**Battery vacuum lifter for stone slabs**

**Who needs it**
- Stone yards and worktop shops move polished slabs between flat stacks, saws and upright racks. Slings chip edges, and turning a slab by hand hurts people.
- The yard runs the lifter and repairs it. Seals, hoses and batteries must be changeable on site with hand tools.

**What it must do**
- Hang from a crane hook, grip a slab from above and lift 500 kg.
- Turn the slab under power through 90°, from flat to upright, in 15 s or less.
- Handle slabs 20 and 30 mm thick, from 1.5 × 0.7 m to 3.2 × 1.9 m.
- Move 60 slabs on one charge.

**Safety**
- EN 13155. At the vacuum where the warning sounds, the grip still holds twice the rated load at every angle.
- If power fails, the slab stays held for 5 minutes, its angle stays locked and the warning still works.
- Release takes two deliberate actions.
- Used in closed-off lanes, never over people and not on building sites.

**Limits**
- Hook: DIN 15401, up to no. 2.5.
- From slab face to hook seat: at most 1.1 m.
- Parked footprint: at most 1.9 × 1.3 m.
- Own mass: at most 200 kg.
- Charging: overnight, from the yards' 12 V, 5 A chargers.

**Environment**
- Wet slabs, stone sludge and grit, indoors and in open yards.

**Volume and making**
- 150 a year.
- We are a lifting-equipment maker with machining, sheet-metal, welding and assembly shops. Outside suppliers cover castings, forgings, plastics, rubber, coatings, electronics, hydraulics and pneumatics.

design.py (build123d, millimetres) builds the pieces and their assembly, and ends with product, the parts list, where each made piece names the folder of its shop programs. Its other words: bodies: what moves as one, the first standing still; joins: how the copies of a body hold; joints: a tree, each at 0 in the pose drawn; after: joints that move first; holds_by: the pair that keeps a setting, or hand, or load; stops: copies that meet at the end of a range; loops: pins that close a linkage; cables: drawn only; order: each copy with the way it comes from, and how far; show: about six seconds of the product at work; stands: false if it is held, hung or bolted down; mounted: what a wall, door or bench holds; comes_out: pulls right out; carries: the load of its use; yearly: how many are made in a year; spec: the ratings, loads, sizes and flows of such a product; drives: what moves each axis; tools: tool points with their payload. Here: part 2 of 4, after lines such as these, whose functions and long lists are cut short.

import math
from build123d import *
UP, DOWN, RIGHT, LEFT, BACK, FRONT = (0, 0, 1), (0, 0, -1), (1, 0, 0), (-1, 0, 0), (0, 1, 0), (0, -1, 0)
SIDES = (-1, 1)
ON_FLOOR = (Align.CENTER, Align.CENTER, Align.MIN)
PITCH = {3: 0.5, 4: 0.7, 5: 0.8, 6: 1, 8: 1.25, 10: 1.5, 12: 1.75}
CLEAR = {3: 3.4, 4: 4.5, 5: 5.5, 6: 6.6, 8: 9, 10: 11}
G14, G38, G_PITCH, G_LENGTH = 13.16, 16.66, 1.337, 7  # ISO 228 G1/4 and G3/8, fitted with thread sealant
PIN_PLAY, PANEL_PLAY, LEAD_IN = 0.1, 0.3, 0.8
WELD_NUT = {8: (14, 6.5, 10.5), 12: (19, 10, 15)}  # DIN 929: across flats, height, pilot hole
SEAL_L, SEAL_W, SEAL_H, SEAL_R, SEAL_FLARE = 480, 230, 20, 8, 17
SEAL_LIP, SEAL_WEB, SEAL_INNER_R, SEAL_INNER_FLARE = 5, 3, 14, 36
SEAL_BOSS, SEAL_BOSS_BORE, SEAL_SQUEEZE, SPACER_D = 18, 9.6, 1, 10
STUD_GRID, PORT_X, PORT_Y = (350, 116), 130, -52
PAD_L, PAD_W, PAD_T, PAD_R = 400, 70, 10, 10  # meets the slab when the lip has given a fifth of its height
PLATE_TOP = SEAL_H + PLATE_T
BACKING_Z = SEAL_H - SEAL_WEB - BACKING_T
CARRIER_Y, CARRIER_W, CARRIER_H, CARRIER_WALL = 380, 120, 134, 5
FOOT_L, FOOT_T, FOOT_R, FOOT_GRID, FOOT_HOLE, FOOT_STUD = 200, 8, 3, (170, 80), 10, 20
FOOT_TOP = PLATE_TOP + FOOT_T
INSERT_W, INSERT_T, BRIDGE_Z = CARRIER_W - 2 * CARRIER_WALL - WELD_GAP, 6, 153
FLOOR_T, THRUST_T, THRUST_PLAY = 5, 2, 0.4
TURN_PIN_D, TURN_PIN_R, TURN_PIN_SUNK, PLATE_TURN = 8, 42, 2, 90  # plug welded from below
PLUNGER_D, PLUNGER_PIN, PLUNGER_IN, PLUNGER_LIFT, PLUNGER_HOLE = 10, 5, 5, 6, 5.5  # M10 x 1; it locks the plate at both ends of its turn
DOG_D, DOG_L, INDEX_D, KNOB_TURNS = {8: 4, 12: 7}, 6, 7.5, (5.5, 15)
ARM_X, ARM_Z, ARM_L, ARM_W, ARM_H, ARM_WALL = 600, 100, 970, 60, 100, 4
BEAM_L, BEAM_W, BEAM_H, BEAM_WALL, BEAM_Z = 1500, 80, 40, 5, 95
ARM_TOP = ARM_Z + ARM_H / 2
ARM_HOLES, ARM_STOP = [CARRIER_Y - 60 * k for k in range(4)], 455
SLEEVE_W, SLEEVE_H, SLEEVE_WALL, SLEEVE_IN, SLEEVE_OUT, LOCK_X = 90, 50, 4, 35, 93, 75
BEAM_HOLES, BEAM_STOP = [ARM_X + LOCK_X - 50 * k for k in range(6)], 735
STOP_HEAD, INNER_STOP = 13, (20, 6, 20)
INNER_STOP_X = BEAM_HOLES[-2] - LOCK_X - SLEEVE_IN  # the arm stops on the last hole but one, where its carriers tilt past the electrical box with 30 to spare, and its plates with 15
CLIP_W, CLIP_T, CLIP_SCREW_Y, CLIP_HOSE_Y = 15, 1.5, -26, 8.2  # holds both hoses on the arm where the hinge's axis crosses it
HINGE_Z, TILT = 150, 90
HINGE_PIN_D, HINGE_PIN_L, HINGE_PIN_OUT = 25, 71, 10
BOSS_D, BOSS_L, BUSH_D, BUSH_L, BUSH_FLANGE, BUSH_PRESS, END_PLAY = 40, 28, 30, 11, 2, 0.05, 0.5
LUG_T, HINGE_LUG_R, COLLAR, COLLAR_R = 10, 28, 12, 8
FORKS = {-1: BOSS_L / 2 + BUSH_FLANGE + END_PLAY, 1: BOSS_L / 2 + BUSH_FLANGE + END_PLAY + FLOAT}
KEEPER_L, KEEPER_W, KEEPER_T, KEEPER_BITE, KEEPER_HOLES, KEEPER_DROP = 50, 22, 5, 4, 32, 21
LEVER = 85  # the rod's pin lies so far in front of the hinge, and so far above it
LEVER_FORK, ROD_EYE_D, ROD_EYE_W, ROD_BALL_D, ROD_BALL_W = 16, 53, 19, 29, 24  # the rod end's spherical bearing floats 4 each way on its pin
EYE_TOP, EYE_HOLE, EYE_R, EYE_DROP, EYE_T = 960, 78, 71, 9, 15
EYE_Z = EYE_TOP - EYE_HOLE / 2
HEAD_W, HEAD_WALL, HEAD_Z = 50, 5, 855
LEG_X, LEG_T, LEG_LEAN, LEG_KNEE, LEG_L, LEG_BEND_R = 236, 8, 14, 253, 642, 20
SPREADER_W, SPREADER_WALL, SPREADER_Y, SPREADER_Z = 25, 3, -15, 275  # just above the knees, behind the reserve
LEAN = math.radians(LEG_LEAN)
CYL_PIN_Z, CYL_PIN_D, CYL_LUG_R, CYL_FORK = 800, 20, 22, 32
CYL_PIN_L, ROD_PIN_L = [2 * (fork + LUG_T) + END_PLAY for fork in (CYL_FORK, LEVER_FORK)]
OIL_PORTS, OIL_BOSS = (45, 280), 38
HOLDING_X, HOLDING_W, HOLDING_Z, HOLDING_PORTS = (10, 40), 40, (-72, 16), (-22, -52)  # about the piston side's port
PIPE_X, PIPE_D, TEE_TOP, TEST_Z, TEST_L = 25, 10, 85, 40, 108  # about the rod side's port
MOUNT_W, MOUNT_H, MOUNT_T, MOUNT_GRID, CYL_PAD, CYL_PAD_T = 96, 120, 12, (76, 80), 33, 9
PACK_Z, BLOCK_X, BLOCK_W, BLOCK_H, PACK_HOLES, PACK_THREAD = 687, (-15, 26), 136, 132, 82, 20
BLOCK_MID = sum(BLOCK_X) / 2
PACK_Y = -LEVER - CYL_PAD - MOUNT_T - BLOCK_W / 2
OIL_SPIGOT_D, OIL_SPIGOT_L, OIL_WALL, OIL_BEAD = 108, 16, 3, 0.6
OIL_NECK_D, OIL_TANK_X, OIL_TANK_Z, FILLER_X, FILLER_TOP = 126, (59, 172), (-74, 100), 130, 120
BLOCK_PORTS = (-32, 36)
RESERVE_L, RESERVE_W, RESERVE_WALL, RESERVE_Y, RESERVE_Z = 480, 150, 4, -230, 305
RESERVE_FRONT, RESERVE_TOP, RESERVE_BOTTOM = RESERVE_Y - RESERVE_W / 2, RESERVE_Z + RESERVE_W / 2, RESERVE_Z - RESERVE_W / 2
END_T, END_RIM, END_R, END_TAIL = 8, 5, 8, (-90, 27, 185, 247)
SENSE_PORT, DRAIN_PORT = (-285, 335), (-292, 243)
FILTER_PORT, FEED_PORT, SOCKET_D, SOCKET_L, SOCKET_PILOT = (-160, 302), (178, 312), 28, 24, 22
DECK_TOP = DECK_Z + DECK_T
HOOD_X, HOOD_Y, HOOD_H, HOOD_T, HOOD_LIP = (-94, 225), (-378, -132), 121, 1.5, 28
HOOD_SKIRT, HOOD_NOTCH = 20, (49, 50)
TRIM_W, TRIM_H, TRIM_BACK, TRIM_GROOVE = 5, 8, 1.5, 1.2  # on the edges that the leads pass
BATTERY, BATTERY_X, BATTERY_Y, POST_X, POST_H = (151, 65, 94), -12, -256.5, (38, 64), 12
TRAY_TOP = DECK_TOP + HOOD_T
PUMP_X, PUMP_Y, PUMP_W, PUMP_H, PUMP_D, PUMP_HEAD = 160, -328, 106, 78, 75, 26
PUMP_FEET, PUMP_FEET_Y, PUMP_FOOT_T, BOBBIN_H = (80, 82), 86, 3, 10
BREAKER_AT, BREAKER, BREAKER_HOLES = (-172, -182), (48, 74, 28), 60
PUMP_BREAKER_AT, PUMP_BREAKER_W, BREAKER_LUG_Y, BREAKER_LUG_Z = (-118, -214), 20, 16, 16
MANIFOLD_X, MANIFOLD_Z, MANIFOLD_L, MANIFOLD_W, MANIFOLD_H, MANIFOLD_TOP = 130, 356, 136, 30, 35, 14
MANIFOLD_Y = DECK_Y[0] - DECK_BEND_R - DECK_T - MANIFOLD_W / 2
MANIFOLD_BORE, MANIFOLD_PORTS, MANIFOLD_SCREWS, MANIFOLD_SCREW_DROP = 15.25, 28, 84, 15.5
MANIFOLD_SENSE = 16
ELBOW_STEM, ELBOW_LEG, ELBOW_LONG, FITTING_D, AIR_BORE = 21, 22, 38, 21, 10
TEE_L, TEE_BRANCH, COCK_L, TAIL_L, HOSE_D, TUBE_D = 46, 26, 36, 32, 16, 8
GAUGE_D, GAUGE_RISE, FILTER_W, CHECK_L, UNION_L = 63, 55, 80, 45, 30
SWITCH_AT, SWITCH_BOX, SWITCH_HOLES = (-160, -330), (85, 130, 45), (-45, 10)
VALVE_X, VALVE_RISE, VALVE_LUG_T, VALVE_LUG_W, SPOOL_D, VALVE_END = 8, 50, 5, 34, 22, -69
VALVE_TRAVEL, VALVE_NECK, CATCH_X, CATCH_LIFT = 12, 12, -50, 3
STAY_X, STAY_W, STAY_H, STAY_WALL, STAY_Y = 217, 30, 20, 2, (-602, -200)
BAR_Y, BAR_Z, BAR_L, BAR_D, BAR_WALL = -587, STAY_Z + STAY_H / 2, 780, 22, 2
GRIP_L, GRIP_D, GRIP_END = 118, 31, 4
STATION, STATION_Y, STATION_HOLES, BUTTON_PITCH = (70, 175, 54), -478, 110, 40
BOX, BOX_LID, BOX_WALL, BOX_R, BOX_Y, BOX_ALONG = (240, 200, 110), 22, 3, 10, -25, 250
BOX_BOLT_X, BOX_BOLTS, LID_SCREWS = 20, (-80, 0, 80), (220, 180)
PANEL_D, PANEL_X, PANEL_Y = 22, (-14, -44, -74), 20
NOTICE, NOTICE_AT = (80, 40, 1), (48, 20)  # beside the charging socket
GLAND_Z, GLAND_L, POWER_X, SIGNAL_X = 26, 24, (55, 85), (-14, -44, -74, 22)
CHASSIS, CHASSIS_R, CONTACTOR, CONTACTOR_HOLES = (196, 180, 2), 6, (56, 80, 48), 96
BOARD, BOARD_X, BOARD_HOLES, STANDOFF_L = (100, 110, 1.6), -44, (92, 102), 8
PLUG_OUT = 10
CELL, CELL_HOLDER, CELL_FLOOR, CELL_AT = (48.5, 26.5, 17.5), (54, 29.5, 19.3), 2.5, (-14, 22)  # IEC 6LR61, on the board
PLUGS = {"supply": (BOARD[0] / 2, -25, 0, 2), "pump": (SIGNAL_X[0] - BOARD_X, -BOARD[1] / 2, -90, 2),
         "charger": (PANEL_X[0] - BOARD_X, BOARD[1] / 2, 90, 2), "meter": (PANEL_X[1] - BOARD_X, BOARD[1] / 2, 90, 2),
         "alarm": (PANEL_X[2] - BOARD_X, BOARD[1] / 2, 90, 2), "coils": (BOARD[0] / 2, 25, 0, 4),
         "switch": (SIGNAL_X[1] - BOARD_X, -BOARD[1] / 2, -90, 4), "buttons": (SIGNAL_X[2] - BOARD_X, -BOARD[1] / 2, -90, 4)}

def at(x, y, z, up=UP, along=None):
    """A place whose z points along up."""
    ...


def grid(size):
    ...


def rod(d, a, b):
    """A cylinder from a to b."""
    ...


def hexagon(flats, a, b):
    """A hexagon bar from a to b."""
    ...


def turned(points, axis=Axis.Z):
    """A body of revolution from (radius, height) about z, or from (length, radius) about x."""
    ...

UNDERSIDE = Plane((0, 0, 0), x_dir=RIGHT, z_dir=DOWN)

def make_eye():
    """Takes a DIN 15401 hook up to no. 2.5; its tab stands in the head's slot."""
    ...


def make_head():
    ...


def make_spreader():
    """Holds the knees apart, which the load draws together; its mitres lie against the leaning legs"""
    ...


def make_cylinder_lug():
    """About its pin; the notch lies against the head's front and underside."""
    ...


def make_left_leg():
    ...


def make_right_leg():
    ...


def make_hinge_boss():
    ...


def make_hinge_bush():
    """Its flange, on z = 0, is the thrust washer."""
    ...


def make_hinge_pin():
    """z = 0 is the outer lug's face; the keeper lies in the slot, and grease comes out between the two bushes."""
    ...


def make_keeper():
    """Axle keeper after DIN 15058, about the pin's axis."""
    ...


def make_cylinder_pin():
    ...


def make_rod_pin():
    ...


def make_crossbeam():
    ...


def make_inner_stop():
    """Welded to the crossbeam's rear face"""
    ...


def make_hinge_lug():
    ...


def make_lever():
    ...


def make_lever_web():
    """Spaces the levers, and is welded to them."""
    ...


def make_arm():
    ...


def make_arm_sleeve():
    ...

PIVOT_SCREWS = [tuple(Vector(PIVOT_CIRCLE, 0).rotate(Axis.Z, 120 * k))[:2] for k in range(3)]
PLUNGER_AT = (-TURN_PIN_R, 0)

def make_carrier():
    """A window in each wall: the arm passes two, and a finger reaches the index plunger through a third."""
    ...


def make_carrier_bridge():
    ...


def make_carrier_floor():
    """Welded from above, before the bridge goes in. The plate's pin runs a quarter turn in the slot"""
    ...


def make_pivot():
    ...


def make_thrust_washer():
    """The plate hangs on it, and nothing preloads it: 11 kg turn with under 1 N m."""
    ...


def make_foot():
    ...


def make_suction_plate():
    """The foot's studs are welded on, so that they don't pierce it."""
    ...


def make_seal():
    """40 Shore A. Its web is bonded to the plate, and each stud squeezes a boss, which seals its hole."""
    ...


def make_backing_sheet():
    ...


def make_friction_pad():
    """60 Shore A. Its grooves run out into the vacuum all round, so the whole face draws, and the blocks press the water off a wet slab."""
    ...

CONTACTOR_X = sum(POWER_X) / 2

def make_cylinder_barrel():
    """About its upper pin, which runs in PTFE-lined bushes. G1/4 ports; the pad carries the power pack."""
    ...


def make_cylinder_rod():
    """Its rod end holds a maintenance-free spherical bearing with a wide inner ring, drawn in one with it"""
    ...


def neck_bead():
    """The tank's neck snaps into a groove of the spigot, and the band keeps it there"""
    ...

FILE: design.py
def oil_tank_body(inset):
    (left, right), (low, high), half = OIL_TANK_X, OIL_TANK_Z, BLOCK_W / 2 - inset
    left, right, low, high = left + inset, right - inset, low + inset, high - inset
    with BuildPart() as body:
        with BuildSketch(Plane.XZ) as side:
            Polygon((left, low), (right, low), (right, high), (left + 34, high), (left, high - 32), align=None)
            fillet(side.vertices(), 18 - inset)
        extrude(amount=half, both=True)
        fillet(body.edges().group_by(Axis.Y)[0] + body.edges().group_by(Axis.Y)[-1], 14 - inset)
        add(rod(OIL_SPIGOT_D + 2 * (OIL_WALL - inset), (BLOCK_X[1], 0, 0), (left + 20, 0, 0)))
        add(rod(24 - 2 * inset, (FILLER_X, 0, high - 10), (FILLER_X, 0, FILLER_TOP)))
    return body.part


def make_oil_tank():
    with BuildPart() as tank:
        add(oil_tank_body(0))
        add(rod(OIL_NECK_D, (BLOCK_X[1], 0, 0), (OIL_TANK_X[0] - 4, 0, 0)))
        add(oil_tank_body(OIL_WALL), mode=Mode.SUBTRACT)
        add(neck_bead())
        with BuildSketch(Plane.XZ.offset(BLOCK_W / 2)):
            with Locations((124, -32)):
                RectangleRounded(48, 42, 3)
            with Locations(*[(88, z) for z in (-4, 4, 12)]):
                Rectangle(10, 2)
        extrude(amount=-1.2, mode=Mode.SUBTRACT)
    return tank.part


def make_tank_clamp():
    start = BLOCK_X[1] + 3
    with BuildPart() as clamp:
        add(rod(OIL_NECK_D + 3, (start, 0, 0), (start + 12, 0, 0)))
        add(rod(11, (start + 6, -OIL_NECK_D / 2 - 5, -22), (start + 6, -OIL_NECK_D / 2 - 5, 10)))
        add(rod(OIL_NECK_D, (start, 0, 0), (start + 12, 0, 0)), mode=Mode.SUBTRACT)
    return clamp.part


def make_filler_cap():
    with BuildPart() as cap:
        with BuildSketch():
            Circle(18)
            with PolarLocations(19.5, 12):
                Circle(2.5, mode=Mode.SUBTRACT)
        extrude(amount=19)
        add(rod(18, (0, 0, 0), (0, 0, -10)))
    return cap.part


OIL_STEM, OIL_SLOPE, OIL_LEGS, OIL_UNION = 42, 35, (88, 34), 24


def oil_elbow(slope, length):
    """G1/4 swivel elbow, with the nut and ferrule of its hose."""
    knee, way = Vector(0, 0, OIL_STEM), Vector(math.cos(math.radians(slope)), 0, math.sin(math.radians(slope)))
    with BuildPart() as elbow:
        add([rod(G14, (0, 0, -G_LENGTH), (0, 0, 0)), hexagon(19, (0, 0, 0), (0, 0, 8)), rod(15, (0, 0, 8), knee), hexagon(17, (0, 0, 18), (0, 0, 29))])
        with Locations(knee):
            Sphere(9)
        add([rod(13, knee, knee + way * length), hexagon(17, knee + way * 11, knee + way * 20), rod(16, knee + way * max(length - 32, 22), knee + way * length)])
        add([rod(6, (0, 0, -G_LENGTH), knee + Vector(0, 0, 4)), rod(5, knee, knee + way * length)], mode=Mode.SUBTRACT)
    return elbow.part


def make_long_oil_elbow():
    return oil_elbow(OIL_SLOPE, OIL_LEGS[0])


def make_short_oil_elbow():
    return oil_elbow(0, OIL_LEGS[1])


def make_oil_union():
    """G1/4 straight hose end, full bore."""
    with BuildPart() as union:
        add([rod(G14, (0, 0, -G_LENGTH), (0, 0, 0)), hexagon(17, (0, 0, 0), (0, 0, 7)), rod(15, (0, 0, 7), (0, 0, OIL_UNION))])
        Hole(3)
    return union.part


def make_holding_valve():
    """Dual counterbalance valve on a banjo bolt in the piston side's port; a steel pipe joins it to the rod side, so no hose holds the slab.
    Each hose's pressure opens the other line's cartridge through a pilot drilling in the block; cartridges and pilots aren't drawn"""
    (near, far), (low, high), pipe_end = HOLDING_X, HOLDING_Z, OIL_PORTS[0] - OIL_PORTS[1] + TEE_TOP
    with BuildPart() as valve:
        with Locations((near, 0, low)):
            Box(far - near, HOLDING_W, high - low, align=(Align.MIN, Align.CENTER, Align.MIN))
        add([rod(G14, (-G_LENGTH, 0, 0), (0, 0, 0)), rod(19, (0, 0, 0), (near, 0, 0)), hexagon(19, (far, 0, 0), (far + 7, 0, 0))])
        add([hexagon(17, (PIPE_X, 0, low), (PIPE_X, 0, low - 14)), rod(PIPE_D, (PIPE_X, 0, low), (PIPE_X, 0, pipe_end))])
        for z in HOLDING_PORTS:
            add([hexagon(19, (PIPE_X, HOLDING_W / 2, z), (PIPE_X, HOLDING_W / 2 + 6, z)), rod(8, (PIPE_X, HOLDING_W / 2, z), (PIPE_X, HOLDING_W / 2 + 11, z))])
        for z in HOLDING_PORTS:
            add([rod(G14, (far - G_LENGTH - 2, 0, z), (far, 0, z)), rod(6, (PIPE_X - 4, 0, z), (far, 0, z))], mode=Mode.SUBTRACT)
        add([rod(6, (-G_LENGTH, 0, 0), (PIPE_X + 4, 0, 0)), rod(7, (PIPE_X, 0, 4), (PIPE_X, 0, HOLDING_PORTS[0] - 4)),
             rod(7, (PIPE_X, 0, HOLDING_PORTS[1] + 4), (PIPE_X, 0, pipe_end))], mode=Mode.SUBTRACT)
    return valve.part


def make_rod_port_tee():
    """Banjo at the end of the holding valve's pipe; its branch is the capped coupling for testing and bleeding."""
    x, z = PIPE_X, TEST_Z
    with BuildPart() as tee:
        add([rod(G14, (-G_LENGTH, 0, 0), (0, 0, 0)), hexagon(17, (0, 0, 0), (10, 0, 0)), rod(13, (10, 0, 0), (x, 0, 0)), rod(16, (x, 0, -10), (x, 0, TEE_TOP))])
        add([hexagon(19, (x, 0, 12), (x, 0, 26)), hexagon(19, (x, 0, 56), (x, 0, 72)), rod(13, (x, 0, z), (x + TEST_L, 0, z))])
        add([hexagon(17, (x + 16, 0, z), (x + 36, 0, z)), rod(17, (x + 48, 0, z), (x + 84, 0, z)), hexagon(17, (x + 90, 0, z), (x + TEST_L, 0, z))])
        add([rod(6, (-G_LENGTH, 0, 0), (x, 0, 0)), rod(7, (x, 0, -5), (x, 0, TEE_TOP))], mode=Mode.SUBTRACT)
    return tee.part


# ---------------------------------------------------------------- bought: vacuum line

def make_hose_tail():
    """G3/8, with the ferrule and worm clamp that hold its hose."""
    with BuildPart() as tail:
        add([rod(G38, (0, 0, -G_LENGTH), (0, 0, 0)), hexagon(22, (0, 0, 0), (0, 0, 8)), rod(17, (0, 0, 8), (0, 0, TAIL_L)), rod(19.5, (0, 0, 17), (0, 0, 26))])
        add(rod(8, (-10, -12, 21.5), (10, -12, 21.5)))
        Hole(AIR_BORE / 2)
    return tail.part


def plug(thread, head, high):
    with BuildPart() as part:
        add([rod(thread, (0, 0, -G_LENGTH), (0, 0, 0)), rod(head, (0, 0, 0), (0, 0, high))])
        add(hexagon(6, (0, 0, high), (0, 0, high - 5)), mode=Mode.SUBTRACT)
    return part.part


def make_port_plug():
    return plug(G38, 21, 2)


def make_drain_plug():
    return plug(G14, 18, 8)


def elbow(length):
    """G3/8 male below, G3/8 female along x."""
    knee = (0, 0, ELBOW_STEM)
    with BuildPart() as part:
        add([rod(G38, (0, 0, -G_LENGTH), (0, 0, 0)), hexagon(22, (0, 0, 0), (0, 0, 6)), rod(18, (0, 0, 6), knee), rod(20, knee, (length, 0, ELBOW_STEM))])
        with Locations(knee):
            Sphere(FITTING_D / 2)
        add([rod(AIR_BORE, (0, 0, -G_LENGTH), (0, 0, ELBOW_STEM + 6)), rod(AIR_BORE - 1, knee, (length, 0, ELBOW_STEM)),
             rod(G38, (length - G_LENGTH - 2, 0, ELBOW_STEM), (length, 0, ELBOW_STEM))], mode=Mode.SUBTRACT)
    return part.part


def make_elbow():
    return elbow(ELBOW_LEG)


def make_long_elbow():
    return elbow(ELBOW_LONG)


def make_tee():
    middle = TEE_L / 2
    with BuildPart() as tee:
        add([rod(G38, (0, 0, -G_LENGTH), (0, 0, 0)), rod(FITTING_D, (0, 0, 0), (0, 0, TEE_L)), rod(20, (0, 0, middle), (TEE_BRANCH, 0, middle))])
        Hole(AIR_BORE / 2)
        add([rod(AIR_BORE - 1, (0, 0, middle), (TEE_BRANCH, 0, middle)), rod(G38, (TEE_BRANCH - G_LENGTH - 2, 0, middle), (TEE_BRANCH, 0, middle)),
             rod(G38, (0, 0, TEE_L - G_LENGTH - 2), (0, 0, TEE_L))], mode=Mode.SUBTRACT)
    return tee.part


BALL_D, BALL_BORE, COCK_STOP_R, CAP_PEG = 14, 8, 5.5, 6


def make_cock_body():
    """Mini ball valve; its stem comes out along +y, beside a stop pin."""
    middle, flat = COCK_L / 2 - 2, FITTING_D / 2
    with BuildPart() as body:
        add([rod(G38, (0, 0, -G_LENGTH), (0, 0, 0)), hexagon(FITTING_D, (0, 0, 0), (0, 0, COCK_L)), rod(2.5, (0, flat, middle - COCK_STOP_R), (0, flat + 2, middle - COCK_STOP_R))])
        Hole(BALL_BORE / 2)
        with Locations((0, 0, middle)):
            Sphere(BALL_D / 2 + 0.05, mode=Mode.SUBTRACT)
        add([rod(5.1, (0, 0, middle), (0, flat, middle)), rod(G38, (0, 0, COCK_L - G_LENGTH - 2), (0, 0, COCK_L))], mode=Mode.SUBTRACT)
    return body.part


def make_cock_lever():
    """With its stem and ball; z is the stem, and x the way of the flow."""
    base = FITTING_D / 2 + 0.2
    with BuildPart() as lever:
        with BuildSketch(Plane.XY.offset(base)):
            Circle(8)
        extrude(amount=7)
        with BuildSketch(Plane.XY.offset(base + 2.5)):
            with Locations((11, 0)):
                SlotOverall(26, 9)
        extrude(amount=4.5)
        with BuildSketch(Plane.XY.offset(base)):
            SlotArc(Edge.make_circle(COCK_STOP_R, start_angle=90, end_angle=180), 2.6)
        extrude(amount=2.2, mode=Mode.SUBTRACT)
        Sphere(BALL_D / 2)
        add(rod(5, (0, 0, 0), (0, 0, base)))
        add([rod(BALL_BORE, (-BALL_D, 0, 0), (BALL_D, 0, 0)), rod(CAP_PEG, (0, 0, base + 3), (0, 0, base + 7))], mode=Mode.SUBTRACT)
    return lever.part


def make_cock_cap():
    """Over the lever's screw."""
    with BuildPart() as cap:
        with Locations((0, 0, FITTING_D / 2 + 7.2)):
            Cylinder(6, 2.5, align=ON_FLOOR)
            Cylinder((CAP_PEG + BUSH_PRESS) / 2, 3.5, align=(Align.CENTER, Align.CENTER, Align.MAX))
        fillet(cap.edges().sort_by(Axis.Z)[-1], 1.5)
    return cap.part


def make_gauge_case():
    """G1/4 below; the dial faces -y."""
    with BuildPart() as case:
        add([rod(G14, (0, 0, -G_LENGTH), (0, 0, 0)), hexagon(14, (0, 0, 0), (0, 0, 10)), rod(12, (0, 0, 10), (0, 0, GAUGE_RISE)),
             rod(GAUGE_D - 2, (0, 11, GAUGE_RISE), (0, -12, GAUGE_RISE)), rod(GAUGE_D + 1, (0, -12, GAUGE_RISE), (0, -18, GAUGE_RISE))])
        add([rod(GAUGE_D - 6, (0, -11, GAUGE_RISE), (0, -18, GAUGE_RISE)), rod(4, (0, 0, -G_LENGTH), (0, 0, 20))], mode=Mode.SUBTRACT)
    return case.part


def make_gauge_dial():
    with BuildPart() as dial:
        Cylinder(GAUGE_D / 2 - 3, 1, align=ON_FLOOR)
        with BuildSketch(Plane.XY.offset(1)):
            with PolarLocations(24, 11, -45, 270, endpoint=True):
                Rectangle(5, 0.8)
        extrude(amount=-0.3, mode=Mode.SUBTRACT)
    return dial.part


def make_gauge_needle():
    with BuildPart() as needle:
        with BuildSketch():
            Polygon((-10, -2.2), (24, -0.5), (24, 0.5), (-10, 2.2), align=None)
            Circle(3.5)
        extrude(amount=1)
    return needle.part


def make_gauge_glass():
    with BuildPart() as glass:
        Cylinder(GAUGE_D / 2 - 3, 2, align=ON_FLOOR)
    return glass.part


def make_valve_spool():
    """3/2 slide valve: the plates' side is at -x, the reserve's at +x, and a wall parts the two bores."""
    r, inner = SPOOL_D / 2, VALVE_END + 14
    with BuildPart() as spool:
        add(turned([(inner, 0), (inner, r), (-3, r), (-3, 15), (0, 15), (0, r), (VALVE_NECK, r), (VALVE_NECK, 0)], Axis.X))
        add(hexagon(30, (VALVE_END, 0, 0), (inner, 0, 0)))
        add([rod(AIR_BORE, (VALVE_END, 0, 0), (-33, 0, 0)), rod(AIR_BORE, (-29, 0, 0), (VALVE_NECK, 0, 0)),
             rod(G38, (VALVE_END, 0, 0), (VALVE_END + G_LENGTH + 2, 0, 0)), rod(G38, (VALVE_NECK - G_LENGTH - 2, 0, 0), (VALVE_NECK, 0, 0))], mode=Mode.SUBTRACT)
        add([rod(6, (x, -r, 0), (x, r, 0)) for x in (-37, -25)], mode=Mode.SUBTRACT)
        add(rod(4.2, (CATCH_X, 0, r - 2.5), (CATCH_X, 0, r + 1)), mode=Mode.SUBTRACT)
    return spool.part


def make_valve_sleeve():
    """As drawn its chamber joins both bores; pushed to the right it shuts off the reserve and vents the plates."""
    r, start = SPOOL_D / 2 + 0.05, VALVE_END + 14
    end = -3 - VALVE_TRAVEL
    with BuildPart() as sleeve:
        add(turned([(start, 14), (start, 18), (-44, 18), (-44, 19.5), (-36, 19.5), (-36, 18.5), (-33, 18.5), (-33, 19.5), (-27, 19.5), (-27, 18.5), (-24, 18.5), (-24, 19.5),
                    (end - 1, 19.5), (end, 18.5), (end, r), (-21, r), (-21, 15), (-41, 15), (-41, r), (-45, r), (-45, 14)], Axis.X))
        add(rod(9.6, (CATCH_X, 0, 15), (CATCH_X, 0, 24)))
        add([rod(4.1, (CATCH_X, 0, 12), (CATCH_X, 0, 24)), rod(7.2, (CATCH_X, 0, 17), (CATCH_X, 0, 19 + CATCH_LIFT))], mode=Mode.SUBTRACT)
    return sleeve.part


def make_valve_catch():
    """Sprung into the spool; it is pulled up before the sleeve can be pushed."""
    with BuildPart() as catch:
        add(turned([(0, 8.6), (2, 8.6), (2, 17), (3.5, 17), (3.5, 19), (2, 19), (2, 24.2), (4, 24.2), (6, 27), (6, 31), (4, 33), (0, 33)]))
    return catch.part


def make_filter_head():
    """G3/8 male at both ends; air comes in at -x, passes the element from outside and leaves at +x."""
    half = FILTER_W / 2
    with BuildPart() as head:
        add([rod(G38, (-half - G_LENGTH, 0, 0), (half + G_LENGTH, 0, 0)), hexagon(24, (-half, 0, 0), (half, 0, 0))])
        add(turned([(0, 15), (22, 15), (31, 6), (31, -10), (36, -10), (36, -22), (0, -22)]))
        add([rod(AIR_BORE, (-half - G_LENGTH, 0, 0), (-20, 0, 0)), rod(AIR_BORE - 1, (-23, 0, 6), (-23, 0, -22)),
             rod(AIR_BORE, (0, 0, 0), (half + G_LENGTH, 0, 0)), rod(14, (0, 0, 7), (0, 0, -22))], mode=Mode.SUBTRACT)
    return head.part


def make_filter_bowl():
    with BuildPart() as bowl:
        add(turned([(35, -22), (34, -68), (30, -78), (20, -84), (0, -84), (0, -81), (19, -81), (28, -76), (31, -67), (32, -22)]))
    return bowl.part


def make_filter_element():
    with BuildPart() as element:
        add(turned([(7, -22), (15, -22), (15, -66), (0, -66), (0, -62), (7, -62)]))
    return element.part


def make_filter_drain():
    with BuildPart() as drain:
        add([rod(10, (0, 0, -84), (0, 0, -98)), rod(8, (-4, 0, -94), (22, 0, -94))])
    return drain.part


def make_check_valve():
    """G3/8 male on the reserve's side, female on the filter's: a broken bowl or an open drain can't vent the reserve."""
    with BuildPart() as valve:
        add([rod(G38, (0, 0, -G_LENGTH), (0, 0, 0)), rod(22, (0, 0, 0), (0, 0, CHECK_L - 12)), hexagon(22, (0, 0, CHECK_L - 12), (0, 0, CHECK_L))])
        Hole(AIR_BORE / 2 - 1)
        add(rod(G38, (0, 0, CHECK_L - G_LENGTH - 2), (0, 0, CHECK_L)), mode=Mode.SUBTRACT)
    return valve.part


def make_tube_union():
    """G3/8 female, with a push-in outlet for the pump's tube."""
    with BuildPart() as union:
        add([hexagon(22, (0, 0, 0), (0, 0, 14)), rod(14, (0, 0, 14), (0, 0, UNION_L))])
        Hole(3)
        add(rod(G38, (0, 0, 0), (0, 0, G_LENGTH + 2)), mode=Mode.SUBTRACT)
    return union.part


def make_hose_clip():
    """Cushioned loop for two hoses side by side; they run along x."""
    with BuildPart() as clip:
        with BuildSketch(Plane.YZ):
            with Locations((0, CLIP_T + HOSE_D / 2)):
                SlotCenterToCenter(2 * CLIP_HOSE_Y, HOSE_D + 2 * CLIP_T)
            with Locations((CLIP_SCREW_Y - CLIP_W / 2, 0)):
                Rectangle(CLIP_W / 2 - CLIP_SCREW_Y, CLIP_T, align=Align.MIN)
            with Locations((0, CLIP_T + HOSE_D / 2)):
                SlotCenterToCenter(2 * CLIP_HOSE_Y, HOSE_D, mode=Mode.SUBTRACT)
        extrude(amount=CLIP_W / 2, both=True)
        with Locations((0, CLIP_SCREW_Y)):
            Hole(CLEAR[5] / 2)
    return clip.part


PUSH_IN = (12, 18)


def make_tube_elbow():
    stem, length = PUSH_IN
    with BuildPart() as part:
        add([rod(G14, (0, 0, -G_LENGTH), (0, 0, 0)), hexagon(17, (0, 0, 0), (0, 0, 4)), rod(14, (0, 0, 4), (0, 0, stem + 7)), rod(13, (0, 0, stem), (length, 0, stem))])
        add([rod(6, (0, 0, -G_LENGTH), (0, 0, stem + 4)), rod(5, (0, 0, stem), (length, 0, stem))], mode=Mode.SUBTRACT)
    return part.part


PUMP_AXIS, PUMP_MOTOR = PUMP_FOOT_T + PUMP_H / 2, (66, 120)
PUMP_NIPPLE, PUMP_NIPPLE_WAY, PUMP_LINK = Vector(PUMP_HEAD - 3, 0, 30), Vector(1, 0, -1).normalized(), (-10, 0, PUMP_H / 2 + 7)


def make_pump_case():
    """Crankcase and foot of the twin-head diaphragm pump."""
    front = -PUMP_D / 2
    with BuildPart() as case:
        with BuildSketch(Plane.XZ):
            with Locations((0, PUMP_AXIS)):
                RectangleRounded(PUMP_W, PUMP_H, 3)
        extrude(amount=PUMP_D / 2, both=True)
        with BuildSketch():
            RectangleRounded(PUMP_FEET[0] + 16, PUMP_FEET_Y + PUMP_FEET[1] / 2 + 8, 6, align=(Align.CENTER, Align.MIN))
        extrude(amount=PUMP_FOOT_T)
        with Locations(*[(x, PUMP_FEET_Y + y) for x, y in grid(PUMP_FEET)]):
            Hole(CLEAR[5] / 2)
        with Locations(*[at(x, front, PUMP_AXIS + z, FRONT) for x, z in grid((50, 46))]):
            Hole(7, 4)
        add(rod(18, (0, front, PUMP_AXIS), (0, front - 2, PUMP_AXIS)))
    return case.part


def make_pump_head():
    with BuildPart() as head:
        with BuildSketch(Plane.YZ):
            RectangleRounded(PUMP_D, PUMP_H, 10)
        extrude(amount=PUMP_HEAD)
        with Locations(*[at(PUMP_HEAD, y, z, RIGHT) for y, z in grid((56, 58))]):
            Hole(4, 3)
        add([rod(10, PUMP_NIPPLE, PUMP_NIPPLE + PUMP_NIPPLE_WAY * 14), rod(12, (10, 0, PUMP_H / 2), (10, 0, PUMP_LINK[2] + 6)), rod(9, (10, 0, PUMP_LINK[2]), PUMP_LINK)])
    return head.part


def make_pump_motor():
    with BuildPart() as motor:
        Cylinder(PUMP_MOTOR[0] / 2, PUMP_MOTOR[1], align=ON_FLOOR)
        fillet(motor.edges().sort_by(Axis.Z)[-1], 6)
    return motor.part


def make_bobbin():
    with BuildPart() as bobbin:
        add([rod(15, (0, 0, 0), (0, 0, BOBBIN_H)), rod(5, (0, 0, 0), (0, 0, -6))])
        with Locations((0, 0, BOBBIN_H)):
            Hole(5 / 2, 7)
    return bobbin.part


SWITCH_NIPPLES, SWITCH_LEAD = [(-SWITCH_BOX[0] / 2 - 6, y, 26) for y in (45, 22)], (-25, SWITCH_BOX[1] / 2 + 8, 14)


def make_vacuum_switch():
    """Two ports: the reserve's runs the pump, and the manifold's gives the alarm."""
    w, l, h = SWITCH_BOX
    with BuildPart() as switch:
        with BuildSketch():
            RectangleRounded(w, l, 5)
        extrude(amount=h)
        fillet(switch.edges().group_by(Axis.Z)[-1], 2)
        with BuildSketch(Plane.XY.offset(h - 12)):
            Rectangle(w + 2, l + 2)
            RectangleRounded(w - 1.6, l - 1.6, 4.2, mode=Mode.SUBTRACT)
        extrude(amount=0.8, mode=Mode.SUBTRACT)
        add([rod(26, (-4, -l / 2, 16), (-4, -l / 2 - 4, 16)), hexagon(17, (-4, -l / 2, 16), (-4, -l / 2 - 11, 16)),
             *(rod(12, (0, *nipple[1:]), nipple) for nipple in SWITCH_NIPPLES), rod(12, (SWITCH_LEAD[0], 0, SWITCH_LEAD[2]), SWITCH_LEAD)])
        add(rod(7, (-4, -l / 2 - 5, 16), (-4, -l / 2 - 11, 16)), mode=Mode.SUBTRACT)
        with Locations(*[(x, y, h) for x, y in grid((w - 14, l - 14))]):
            Hole(3, 3)
        with Locations(UNDERSIDE), Locations(*[(0, -y) for y in SWITCH_HOLES]):
            Hole(4 / 2, 13)
    return switch.part


def make_switch_display():
    with BuildPart() as display:
        with BuildSketch():
            RectangleRounded(26, 70, 2)
        extrude(amount=1.5)
    return display.part


def make_switch_lamp():
    """Flashes toward the operator while the plates' vacuum is low."""
    with BuildPart() as lamp:
        Cylinder(8, 7, align=ON_FLOOR)
        fillet(lamp.edges().sort_by(Axis.Z)[-1], 5)
    return lamp.part


# ---------------------------------------------------------------- bought: electrics

def make_battery():
    with BuildPart() as battery:
        with BuildSketch():
            RectangleRounded(*BATTERY[:2], 3)
        extrude(amount=BATTERY[2])
        with Locations(*[(x, 0, BATTERY[2]) for x in POST_X]):
            Box(12, 12, POST_H, align=ON_FLOOR)
    return battery.part


def breaker(w):
    """Breaker and isolator switch, with its lugs on the sides."""
    _, l, h = BREAKER
    with BuildPart() as part:
        with BuildSketch():
            RectangleRounded(w, l, 8)
        extrude(amount=5)
        Box(w, l - 28, h, align=ON_FLOOR)
        with Locations((0, 0, h)):
            Box(0.6 * w, 9, 5, align=ON_FLOOR)
        with Locations(*[(0, s * BREAKER_HOLES / 2) for s in SIDES]):
            Hole(CLEAR[5] / 2)
    return part.part


def make_breaker():
    return breaker(BREAKER[0])


def make_pump_breaker():
    return breaker(PUMP_BREAKER_W)


def make_cell_holder():
    """Its four side tongues snap over the cell's rounded edges."""
    with BuildPart() as holder:
        Box(*CELL_HOLDER, align=ON_FLOOR)
        with Locations((0, 0, CELL_FLOOR)):
            add(make_back_up_cell(), mode=Mode.SUBTRACT)
            Box(20, CELL_HOLDER[1], CELL[2], align=ON_FLOOR, mode=Mode.SUBTRACT)
            with GridLocations(CELL[0] - 2, 0, 2, 1):
                Box(2, CELL_HOLDER[1], CELL[2], align=ON_FLOOR, mode=Mode.SUBTRACT)
    return holder.part


def make_back_up_cell():
    with BuildPart() as cell:
        Box(*CELL, align=ON_FLOOR)
        fillet(cell.edges().filter_by(Axis.X), 2)
    return cell.part


STATION_LEAD = (0, STATION[1] / 2 + 18, 24)


def make_button_box():
    w, l, h = STATION
    with BuildPart() as box:
        with BuildSketch():
            RectangleRounded(w, l, 6)
        extrude(amount=h)
        fillet(box.edges().group_by(Axis.Z)[-1], 4)
        with BuildSketch(Plane.XY.offset(h / 2)):
            Rectangle(w + 2, l + 2)
            RectangleRounded(w - 1.6, l - 1.6, 5.2, mode=Mode.SUBTRACT)
        extrude(amount=0.8, mode=Mode.SUBTRACT)
        with Locations(*[(0, k * BUTTON_PITCH, h) for k in (-1.5, -0.5, 0.5, 1.5)]):
            Cylinder(14.5, 7, align=ON_FLOOR)
            Cylinder(11.5, 7, align=ON_FLOOR, mode=Mode.SUBTRACT)
        with Locations(*[(x, y, h) for x, y in grid((w - 18, l - 18))]):
            Hole(3.5, 5)
        with BuildSketch(Plane.XZ.offset(l / 2)):
            with Locations((0, h / 4)):
                Circle(10.5)
                Circle(9.5, mode=Mode.SUBTRACT)
        extrude(amount=-0.8, mode=Mode.SUBTRACT)
        add(hexagon(19, (0, 0, STATION_LEAD[2]), STATION_LEAD))
        with Locations(UNDERSIDE), Locations(*[(0, s * STATION_HOLES / 2) for s in SIDES]):
            Hole(4 / 2, 13)
    return box.part


def button(high):
    with BuildPart() as part:
        Cylinder(11.4, high, align=ON_FLOOR)
        fillet(part.edges().sort_by(Axis.Z)[-1], 1.5)
    return part.part


def make_tilt_button():
    return button(8)


def make_start_button():
    return button(14)


def make_stop_button():
    """Latching mushroom head, nearest the operator."""
    return turned([(0, 0), (11.4, 0), (11.4, 12), (20, 15), (20, 20), (16, 24), (0, 24)])


BOX_DEEP = BOX[2] - BOX_LID
GLANDS = [(x, -1) for x in POWER_X + SIGNAL_X] + [(x, 1) for x in POWER_X]


def box_shell(high):
    """Open on top, with a post in each corner."""
    with BuildPart() as shell:
        with BuildSketch():
            RectangleRounded(*BOX[:2], BOX_R)
        extrude(amount=high)
        fillet(shell.edges().group_by(Axis.Z)[0], BOX_WALL)
        with BuildSketch(Plane.XY.offset(BOX_WALL)):
            Rectangle(BOX[0] - 2 * BOX_WALL, BOX[1] - 2 * BOX_WALL)
            with Locations(*grid(BOX[:2])):
                RectangleRounded(34, 34, 6, mode=Mode.SUBTRACT)
        extrude(amount=high, mode=Mode.SUBTRACT)
        chamfer(shell.faces().sort_by(Axis.Z)[-1].outer_wire().edges(), 0.8)
    return shell.part


def make_electrical_box():
    with BuildPart() as box:
        add(box_shell(BOX_DEEP))
        with Locations(*[(BOX_BOLT_X, y) for y in BOX_BOLTS]):
            Hole(CLEAR[6] / 2)
        with Locations(*[(x, y, BOX_DEEP) for x, y in grid(LID_SCREWS)]):
            Hole(4 / 2, 16)
        with Locations(*[at(x, s * BOX[1] / 2, GLAND_Z, (0, s, 0)) for x, s in GLANDS]):
            Hole((16 + PANEL_PLAY) / 2, BOX_WALL + 1)
    return box.part


def make_box_lid():
    """z = 0 is its outer face."""
    with BuildPart() as lid:
        add(box_shell(BOX_LID))
        with Locations(UNDERSIDE), Locations(*grid(LID_SCREWS)):
            CounterBoreHole(CLEAR[4] / 2, 4.5, BOX_LID - 8)
        with Locations(*[(x, -PANEL_Y) for x in PANEL_X]):
            Hole((PANEL_D + PANEL_PLAY) / 2)
    return lid.part


def make_gland():
    with BuildPart() as gland:
        add([rod(16, (0, 0, -8), (0, 0, 0)), hexagon(19, (0, 0, 0), (0, 0, 4)), rod(15, (0, 0, 4), (0, 0, 7)), hexagon(19, (0, 0, 7), (0, 0, 18))])
        add(turned([(0, 18), (9, 18), (6.5, GLAND_L), (0, GLAND_L)]))
        Hole(4.5)
    return gland.part


PANEL_DEEP = 30


def panel_part(high, recess):
    """For a 22 mm panel hole."""
    with BuildPart() as part:
        add([rod(PANEL_D, (0, 0, -PANEL_DEEP), (0, 0, 0)), rod(28, (0, 0, 0), (0, 0, high))])
        fillet(part.edges().sort_by(Axis.Z)[-1], 1.5)
        with Locations((0, 0, high)):
            Hole(recess / 2, 2)
    return part.part


def make_charging_socket():
    return panel_part(3, 16)


def make_battery_meter():
    return panel_part(3, 22)


def make_alarm():
    return panel_part(5, 6)


def make_charging_notice():
    """Pump and alarm are off while charging, so nothing may hang on the plates."""
    with BuildPart() as notice:
        with BuildSketch():
            RectangleRounded(*NOTICE[:2], FOOT_R)
        extrude(amount=NOTICE[2])
    return notice.part


def thin_nut(d, flats, high):
    with BuildPart() as nut:
        add(hexagon(flats, (0, 0, 0), (0, 0, high)))
        Hole(d / 2)
    return nut.part


def make_contactor():
    w, l, h = CONTACTOR
    with BuildPart() as contactor:
        with BuildSketch():
            RectangleRounded(w, l, 4)
        extrude(amount=h)
        with BuildSketch():
            SlotCenterToCenter(CONTACTOR_HOLES, 14, rotation=90)
        extrude(amount=3)
        with Locations(*[(0, s * CONTACTOR_HOLES / 2) for s in SIDES]):
            Hole(CLEAR[4] / 2)
    return contactor.part


PLUG_H = 12


def board_plug(poles):
    """Keyed 5.08 header with its plug; x = 0 is the board's edge."""
    with BuildPart() as part:
        with Locations((-12, 0, 0)):
            Box(12, 5.08 * poles + 2, 8.6, align=(Align.MIN, Align.CENTER, Align.MIN))
        Box(PLUG_OUT, 5.08 * poles, PLUG_H, align=(Align.MIN, Align.CENTER, Align.MIN))
        with Locations((PLUG_OUT / 2, 0, PLUG_H)), GridLocations(0, 5.08, 1, poles):
            Hole(1.8, 2)
    return part.part


# ---------------------------------------------------------------- bought: knobs, grips and standard parts

KNOB_STUD, KNOB_HIGH = {"carrier": 35, "arm": 24, "stay": 16, "hood": 8}, 0.4
CARRIER_KNOB_D, ARM_KNOB_D, HOOD_KNOB_D, HOOD_KNOB_HUB = 63, 40, 28, 16


def star(d):
    """The head of a DIN 6336 knob, standing on its hub."""
    high = KNOB_HIGH * d
    with BuildPart() as head:
        with BuildSketch(Plane.XY.offset(0.45 * high)) as lobes:
            Circle(d / 2)
            with PolarLocations(0.58 * d, 7):
                Circle(0.16 * d, mode=Mode.SUBTRACT)
            fillet(lobes.vertices(), 0.05 * d)
        extrude(amount=0.45 * high)
        add(turned([(0, 0), (0.19 * d, 0), (0.21 * d, 0.3 * high), (0.4 * d, 0.45 * high), (0.4 * d, 0.9 * high), (0.25 * d, high), (0, high)]))
    return head.part


def dog_screw(length, d=12):
    """z = 0 is the shoulder that bears round the index hole; the thread's end is chamfered down to it."""
    r, tip, flank = DOG_D[d] / 2, -DOG_L * d / 12, 0.62 * PITCH[d]
    return turned([(0, length), (d / 2, length), (d / 2, flank), (d / 2 - flank, 0), (r, 0), (r, tip + flank), (r - flank, tip), (0, tip)])


def make_carrier_knob():
    return star(CARRIER_KNOB_D)


def make_knob_screw():
    return dog_screw(KNOB_STUD["carrier"])


def make_arm_knob():
    with BuildPart() as knob:
        add(dog_screw(KNOB_STUD["arm"]))
        with Locations((0, 0, KNOB_STUD["arm"])):
            add(star(ARM_KNOB_D))
    return knob.part


def make_stay_knob():
    with BuildPart() as knob:
        add(dog_screw(KNOB_STUD["stay"], 8))
        with Locations((0, 0, KNOB_STUD["stay"])):
            add(star(ARM_KNOB_D))
    return knob.part


def make_hood_knob():
    with BuildPart() as knob:
        Cylinder(6, HOOD_KNOB_HUB, align=ON_FLOOR)
        add(rod(5, (0, 0, 0), (0, 0, -KNOB_STUD["hood"])))
        with Locations((0, 0, HOOD_KNOB_HUB)):
            add(star(HOOD_KNOB_D))
    return knob.part


PLUNGER_H, PLUNGER_COLLAR = 24, 11


def make_plunger_body():
    """Its nose is flush with the underside of the carrier's floor."""
    with BuildPart() as body:
        add([rod(PLUNGER_D, (0, 0, 0), (0, 0, FLOOR_T)), hexagon(12, (0, 0, FLOOR_T), (0, 0, PLUNGER_H))])
        Hole(PLUNGER_PIN / 2 + 0.05)
        add(rod(7.6, (0, 0, PLUNGER_COLLAR), (0, 0, PLUNGER_COLLAR + 2 + PLUNGER_LIFT)), mode=Mode.SUBTRACT)
    return body.part


def make_plunger_pin():
    """Sprung down into the foot; it is pulled by its ring."""
    r, ring = PLUNGER_PIN / 2, 11
    with BuildPart() as part:
        add(turned([(0, -PLUNGER_IN), (r - 0.5, -PLUNGER_IN), (r, 0.5 - PLUNGER_IN), (r, PLUNGER_COLLAR), (3.7, PLUNGER_COLLAR), (3.7, PLUNGER_COLLAR + 2),
                    (r, PLUNGER_COLLAR + 2), (r, PLUNGER_H + 7), (0, PLUNGER_H + 7)]))
        with Locations(at(0, 0, PLUNGER_H + 4 + ring, RIGHT)):
            Torus(ring, 1)
    return part.part


def trim(edge):
    """Edge trim in the plane of its sheet; edge(d) gives the corners of a line that stands d beyond the metal."""
    with BuildPart() as part:
        for beyond, wide, mode in ((TRIM_BACK, TRIM_W, Mode.ADD), (0, TRIM_GROOVE, Mode.SUBTRACT)):
            with BuildSketch():
                Polygon(*edge(beyond), *edge(TRIM_BACK - TRIM_H)[::-1], align=None)
            extrude(amount=wide / 2, both=True, mode=mode)
    return part.part


def make_notch_trim():
    """From the foot of the notch's front edge, up and over its top."""
    w, h = HOOD_NOTCH[0], HOOD_NOTCH[1] - HOOD_T
    return trim(lambda d: [(d, 0), (d, h - d), (w, h - d)])


def make_edge_trim():
    return trim(lambda d: [(d, 2 * HOOD_T), (d, HOOD_NOTCH[1] - 2 * TRIM_BACK)])


def make_grip():
    """For a 22 mm bar, whose end lies at z = 0."""
    r, mouth = GRIP_D / 2, GRIP_END - GRIP_L
    with BuildPart() as grip:
        add(turned([(0, GRIP_END), (r - 3, GRIP_END), (r - 1, GRIP_END - 2), (r, -40), (r - 1, mouth + 8), (r, mouth + 5), (r, mouth),
                    (BAR_D / 2 - 0.2, mouth), (BAR_D / 2 - 0.2, 0), (0, 0)]))
    return grip.part


def make_foot_stud():
    """With the collar of its weld."""
    with BuildPart() as stud:
        Cylinder(8 / 2, FOOT_STUD, align=ON_FLOOR)
        chamfer(stud.edges().sort_by(Axis.Z)[-1], LEAD_IN)
        Cylinder(9 / 2, 2.5, align=ON_FLOOR)
    return stud.part


def make_grease_nipple():
    with BuildPart() as nipple:
        add([rod(6, (0, 0, -6), (0, 0, 0)), hexagon(7, (0, 0, 0), (0, 0, 3))])
        Hole(1)
    return nipple.part


def weld_nut(d):
    flats, high, pilot = WELD_NUT[d]
    with BuildPart() as nut:
        add([hexagon(flats, (0, 0, 0), (0, 0, high)), rod(pilot - 0.2, (0, 0, -1), (0, 0, 0))])
        Hole(d / 2)
    return nut.part


def screw(d, length, head, key):
    """head: its outline from the shank outward and up to the top; key: its socket."""
    top = head[-1][1]
    with BuildPart() as part:
        add(turned([(0, -length), (0.4 * d, -length), (d / 2, 0.1 * d - length), *head, (0, top)]))
        add(hexagon(key, (0, 0, top), (0, 0, top - 0.4 * d)), mode=Mode.SUBTRACT)
    return part.part


def cap_screw(d, length):
    r = {4: 3.5, 5: 4.25, 6: 5, 8: 6.5}[d]
    return screw(d, length, [(d / 2, 0), (r, 0), (r, 0.9 * d), (r - 0.1 * d, d)], {4: 3, 5: 4, 6: 5, 8: 6}[d])


def sunk_screw(d, length):
    return screw(d, length, [(d / 2, -0.62 * d), (1.12 * d, 0)], {6: 4, 8: 5, 10: 6}[d])


def button_screw(d, length):
    r = {3: 2.85, 4: 3.8, 5: 4.75, 6: 5.25, 8: 7}[d]
    return screw(d, length, [(d / 2, 0), (r, 0), (r, 0.1 * d), (0.8 * r, 0.36 * d), (0.45 * r, 0.55 * d)], {3: 2, 4: 2.5, 5: 3, 6: 4, 8: 5}[d])


FLATS = {4: 7, 6: 10, 8: 13, 10: 16}


def hex_bolt(d, length):
    with BuildPart() as bolt:
        add([rod(d, (0, 0, -length), (0, 0, 0)), hexagon(FLATS[d], (0, 0, 0), (0, 0, {6: 4, 10: 6.4}[d]))])
    return bolt.part


def lock_nut(d):
    steel, high = {4: (3.2, 5), 6: (5.2, 7), 8: (6.8, 9.2), 10: (8.4, 11.4)}[d]
    with BuildPart() as nut:
        add([hexagon(FLATS[d], (0, 0, 0), (0, 0, steel)), turned([(0, steel), (0.47 * FLATS[d], steel), (0.4 * FLATS[d], high), (0, high)])])
        Hole(d / 2)
    return nut.part


def make_dome_nut():
    with BuildPart() as nut:
        add([hexagon(FLATS[6], (0, 0, 0), (0, 0, 4.8)), rod(9.5, (0, 0, 4.8), (0, 0, 12))])
        fillet(nut.edges().sort_by(Axis.Z)[-1], 4.5)
        add(rod(6, (0, 0, 0), (0, 0, 7.2)), mode=Mode.SUBTRACT)
    return nut.part

def pin(d, length, bore=0):
    """Dowel, spring pin, clinch stud, standoff or washer."""
    with BuildPart() as part:
        Cylinder(d / 2, length, align=ON_FLOOR)
        if bore:
            Hole(bore / 2)
    return part.part


# ---------------------------------------------------------------- places

CORNERS = {"front left": (-1, -1), "front right": (1, -1), "rear left": (-1, 1), "rear right": (1, 1)}
STATIONS = [Location((i * ARM_X, j * CARRIER_Y, 0), (0, 0, 0 if i == j else 180)) for i, j in CORNERS.values()]
ARM_STOPS = [Pos(i * ARM_X, j * ARM_STOP, ARM_TOP) for i, j in CORNERS.values()]
BEAM_STOPS = [at(s * BEAM_STOP, -BEAM_W / 2, BEAM_Z, FRONT) for s in SIDES]
CYLINDER = Pos(0, -LEVER, CYL_PIN_Z)
PACK = Pos(0, PACK_Y, PACK_Z)
MOUNT = at(0, -LEVER - CYL_PAD, PACK_Z, FRONT)
CYL_PINS = [at(-fork - LUG_T, -LEVER, z, LEFT) for fork, z in ((CYL_FORK, CYL_PIN_Z), (LEVER_FORK, HINGE_Z + LEVER))]
CYL_PIN_ENDS = [place * at(0, 0, -length, DOWN) for place, length in zip(CYL_PINS, (CYL_PIN_L, ROD_PIN_L))]
HOSE_CLIPS = [Pos(s * ARM_X, 0, ARM_TOP) for s in SIDES]
HINGE_ENDS = [at(s * (LEG_X + FORKS[s] + LUG_T), 0, HINGE_Z, (s, 0, 0), (0, s, 0)) for s in SIDES]
OIL_ELBOWS = [PACK * Pos(BLOCK_MID, y, BLOCK_H / 2) for y in BLOCK_PORTS]
HOLDING_AT, ROD_PORT = [CYLINDER * Pos(OIL_BOSS, 0, -drop) for drop in OIL_PORTS]
OIL_UNIONS = [HOLDING_AT * at(HOLDING_X[1], 0, z, RIGHT) for z in HOLDING_PORTS]

OUTWARD, UP_THE_LEG = Vector(-math.cos(LEAN), 0, math.sin(LEAN)), Vector(math.sin(LEAN), 0, math.cos(LEAN))
BOX_AT = at(*(Vector(-LEG_X, BOX_Y, LEG_KNEE) + UP_THE_LEG * BOX_ALONG + OUTWARD * LEG_T / 2), tuple(OUTWARD), FRONT)
CHASSIS_AT = BOX_AT * Pos(0, 0, BOX_WALL)
BOARD_AT = CHASSIS_AT * Pos(BOARD_X, 0, STANDOFF_L)
PLUG_AT = {name: BOARD_AT * Location((x, y, BOARD[2]), (0, 0, turn)) for name, (x, y, turn, _) in PLUGS.items()}
GLAND_AT = [BOX_AT * at(x, s * BOX[1] / 2, GLAND_Z, (0, s, 0)) for x, s in GLANDS]
PANEL_AT = [BOX_AT * Pos(x, PANEL_Y, BOX[2]) for x in PANEL_X]
CONTACTOR_AT = CHASSIS_AT * Pos(CONTACTOR_X, 0, CHASSIS[2])

BATTERIES = [Pos(BATTERY_X, BATTERY_Y + k * BATTERY[1], TRAY_TOP) for k in (-1, 0, 1)]
PUMP = Pos(PUMP_X, PUMP_Y, DECK_TOP + BOBBIN_H)
PUMP_HEADS = [PUMP * Location((s * PUMP_W / 2, 0, PUMP_AXIS), (0, 0, 90 - 90 * s)) for s in SIDES]
SWITCH, STATION_AT = Pos(*SWITCH_AT, DECK_TOP), Pos(-STAY_X, STATION_Y, BAR_Z)

MANIFOLD = Pos(MANIFOLD_X, MANIFOLD_Y, MANIFOLD_Z)
SENSE_ELBOWS = [at(-RESERVE_L / 2 - END_T, *SENSE_PORT, LEFT, UP), MANIFOLD * at(MANIFOLD_SENSE, 0, MANIFOLD_TOP - MANIFOLD_H, DOWN, BACK)]
GAUGE = MANIFOLD * Pos(0, 0, MANIFOLD_TOP)
DIAL = GAUGE * at(0, -11, GAUGE_RISE, FRONT)
TEE = MANIFOLD * at(-MANIFOLD_L / 2, 0, 0, LEFT, DOWN)
LONG_ELBOWS = [MANIFOLD * at(s * MANIFOLD_PORTS, 0, MANIFOLD_TOP, UP, (s, 0, 0)) for s in SIDES]
VALVE = Pos(VALVE_X, BAR_Y, BAR_Z + VALVE_RISE)
ELBOWS = [at(FILTER_PORT[0], RESERVE_FRONT - SOCKET_L, FILTER_PORT[1], FRONT, RIGHT),  # to the check valve
          at(FEED_PORT[0], RESERVE_FRONT - SOCKET_L, FEED_PORT[1], FRONT, LEFT),  # from the slide valve
          at(MANIFOLD_X - MANIFOLD_L / 2 - TEE_L / 2, MANIFOLD_Y, MANIFOLD_Z - TEE_BRANCH, DOWN, LEFT),  # under the tee
          VALVE * at(VALVE_END, 0, 0, LEFT, BACK)]  # on the slide valve
CHECK_VALVE = ELBOWS[0] * at(ELBOW_LEG, 0, ELBOW_STEM, RIGHT)
FILTER = Pos((CHECK_VALVE * Pos(0, 0, CHECK_L + FILTER_W / 2)).position)
TUBE_UNION = FILTER * at(FILTER_W / 2, 0, 0, RIGHT)
COCK_REACH, COCK_RISE = MANIFOLD_PORTS + ELBOW_LONG, MANIFOLD_TOP + ELBOW_STEM
COCKS = [MANIFOLD * at(x, 0, z, (s, 0, 0), (0, 0, s))  # in the order of the plates that they feed
         for s, x, z in ((-1, -COCK_REACH, COCK_RISE), (1, COCK_REACH, COCK_RISE), (-1, -MANIFOLD_L / 2 - TEE_L, 0), (1, MANIFOLD_L / 2, 0))]
COCKS = [place * Rot(0, 0, 180) if (place * Pos(0, 1, 0)).position.Y > MANIFOLD_Y else place for place in COCKS]
COCK_STEMS = [place * at(0, 0, COCK_L / 2 - 2, BACK, UP) for place in COCKS]
PLATE_TAILS = [place * Pos(PORT_X, PORT_Y, PLATE_TOP) for place in STATIONS]
COCK_TAILS = [place * Pos(0, 0, COCK_L) * Rot(0, 0, 90 * i) for place, (i, _) in zip(COCKS, CORNERS.values())]
LINE_TAILS = [*(place * at(ELBOW_LEG, 0, ELBOW_STEM, RIGHT) for place in ELBOWS[1:]), VALVE * at(VALVE_NECK, 0, 0, RIGHT)]

if __name__ == "__main__":
    def copies(piece, places):
        return [place * piece for place in places]

    def on_plates(piece, *places):
        return [station * place * piece for station in STATIONS for place in places]

    def upright(x, y=0, z=0):
        """For a plate that stands across the crossbeam: its x runs to the rear, its y up."""
        return at(x, y, z, RIGHT)

    assembly = Compound(children=[
        at(0, EYE_T / 2, EYE_Z, FRONT) * make_eye(),  # Eye-1
        Pos(0, 0, HEAD_Z) * make_head(),  # Head-1
        *copies(make_cylinder_lug(), [upright(x, -LEVER, CYL_PIN_Z) for x in (-CYL_FORK - LUG_T, CYL_FORK)]),  # Cylinder lug
        upright(-LEG_X - LEG_T / 2, 0, HINGE_Z) * make_left_leg(),  # Left leg-1
        upright(LEG_X - LEG_T / 2, 0, HINGE_Z) * make_right_leg(),  # Right leg-1
        Pos(0, SPREADER_Y, SPREADER_Z) * make_spreader(),  # Spreader-1
        *copies(make_hinge_boss(), [upright(s * LEG_X, 0, HINGE_Z) for s in SIDES]),  # Hinge boss
        *copies(make_hinge_bush(), [at(s * LEG_X + t * BOSS_L / 2, 0, HINGE_Z, (t, 0, 0)) for s in SIDES for t in SIDES]),  # Hinge bush
        *copies(make_hinge_pin(), HINGE_ENDS),  # Hinge pin
        *copies(make_grease_nipple(), [end * Pos(0, 0, HINGE_PIN_OUT) for end in HINGE_ENDS]),  # Grease nipple
        *copies(make_keeper(), HINGE_ENDS),  # Keeper
        *copies(button_screw(6, 12), [end * Pos(s * KEEPER_HOLES / 2, -KEEPER_DROP, KEEPER_T) for end in HINGE_ENDS for s in SIDES]),  # Keeper screw

        Pos(0, 0, BEAM_Z) * make_crossbeam(),  # Crossbeam-1
        *copies(make_lever(), [upright(x, 0, BEAM_Z) for x in (-LEVER_FORK - LUG_T, LEVER_FORK)]),  # Lever
        at(0, -BEAM_W / 2, BEAM_Z, FRONT) * make_lever_web(),  # Lever web-1
        *copies(make_hinge_lug(), [upright(s * LEG_X + x, 0, BEAM_Z) for s in SIDES for x in (-FORKS[s] - LUG_T, FORKS[s])]),  # Hinge lug
        *copies(make_inner_stop(), [Pos(s * (INNER_STOP_X - INNER_STOP[0] / 2), (BEAM_W + INNER_STOP[1]) / 2, BEAM_Z) for s in SIDES]),  # Inner stop
        *copies(cap_screw(8, 16), BEAM_STOPS),  # Beam stop screw
        *copies(make_arm(), [Pos(s * ARM_X, 0, ARM_Z) for s in SIDES]),  # Arm
        *copies(make_arm_sleeve(), [at(s * ARM_X, 0, BEAM_Z, (0, 0, s), (s, 0, 0)) for s in SIDES]),  # Arm sleeve
        *copies(weld_nut(12), [at(s * (ARM_X + LOCK_X), -SLEEVE_W / 2, BEAM_Z, FRONT) for s in SIDES]),  # Sleeve nut
        *copies(make_arm_knob(), [at(s * (ARM_X + LOCK_X), -BEAM_W / 2, BEAM_Z, FRONT, (s, 0, 0)) for s in SIDES]),  # Arm knob
        *copies(make_hose_clip(), HOSE_CLIPS),  # Hose clip
        *copies(button_screw(5, 8), [place * Pos(0, CLIP_SCREW_Y, CLIP_T) for place in HOSE_CLIPS]),  # Clip screw
        *copies(cap_screw(8, 16), ARM_STOPS),  # Arm stop screw
        *copies(lock_nut(8), [place * at(0, 0, -wall, DOWN) for places, wall in ((ARM_STOPS, ARM_WALL), (BEAM_STOPS, BEAM_WALL)) for place in places]),  # Stop nut

        *on_plates(make_carrier(), Pos(0, 0, FOOT_TOP)),  # Carrier
        *on_plates(make_carrier_bridge(), Pos(0, 0, BRIDGE_Z)),  # Carrier bridge
        *on_plates(make_carrier_floor(), Pos(0, 0, FOOT_TOP)),  # Carrier floor
        *on_plates(weld_nut(12), Pos(0, 0, BRIDGE_Z + INSERT_T)),  # Carrier nut
        *on_plates(make_knob_screw(), Pos(0, 0, ARM_TOP)),  # Knob screw
        *on_plates(make_carrier_knob(), Pos(0, 0, ARM_TOP + KNOB_STUD["carrier"])),  # Carrier knob
        *on_plates(make_plunger_body(), Pos(*PLUNGER_AT, FOOT_TOP)),  # Plunger body
        *on_plates(make_plunger_pin(), Pos(*PLUNGER_AT, FOOT_TOP)),  # Plunger pin
        *on_plates(make_thrust_washer(), Pos(0, 0, FOOT_TOP + FLOOR_T)),  # Thrust washer
        *on_plates(make_pivot(), Pos(0, 0, FOOT_TOP)),  # Pivot
        *on_plates(sunk_screw(6, 20), *[at(x, y, PLATE_TOP, DOWN) for x, y in PIVOT_SCREWS]),  # Pivot screw
        *on_plates(make_foot(), Pos(0, 0, PLATE_TOP)),  # Foot
        *on_plates(pin(TURN_PIN_D, 12), Pos(TURN_PIN_R, 0, PLATE_TOP + TURN_PIN_SUNK)),  # Turn pin
        *on_plates(make_suction_plate(), Pos(0, 0, SEAL_H)),  # Suction plate
        *on_plates(make_foot_stud(), *[Pos(x, y, PLATE_TOP) for x, y in grid(FOOT_GRID)]),  # Foot stud
        *on_plates(lock_nut(8), *[Pos(x, y, FOOT_TOP) for x, y in grid(FOOT_GRID)]),  # Foot nut
        *on_plates(make_seal(), Pos(0, 0, 0)),  # Seal
        *on_plates(make_backing_sheet(), Pos(0, 0, BACKING_Z)),  # Backing sheet
        *on_plates(make_friction_pad(), Pos(0, 0, BACKING_Z - PAD_T)),  # Friction pad
        *on_plates(pin(6, 20), *[Pos(x, y, BACKING_Z) for x, y in grid(STUD_GRID)]),  # Seal stud
        *on_plates(pin(SPACER_D, SEAL_WEB, 6.4), *[Pos(x, y, SEAL_H - SEAL_WEB) for x, y in grid(STUD_GRID)]),  # Seal spacer
        *on_plates(make_dome_nut(), *[Pos(x, y, PLATE_TOP) for x, y in grid(STUD_GRID)]),  # Dome nut
        *on_plates(make_port_plug(), Pos(-PORT_X, PORT_Y, PLATE_TOP)),  # Port plug
        *copies(make_hose_tail(), PLATE_TAILS + COCK_TAILS + LINE_TAILS),  # Hose tail

        CYLINDER * make_cylinder_barrel(),  # Cylinder barrel-1
        CYLINDER * make_cylinder_rod(),  # Cylinder rod-1
        CYL_PINS[0] * make_cylinder_pin(),  # Cylinder pin-1
        CYL_PINS[1] * make_rod_pin(),  # Rod pin-1
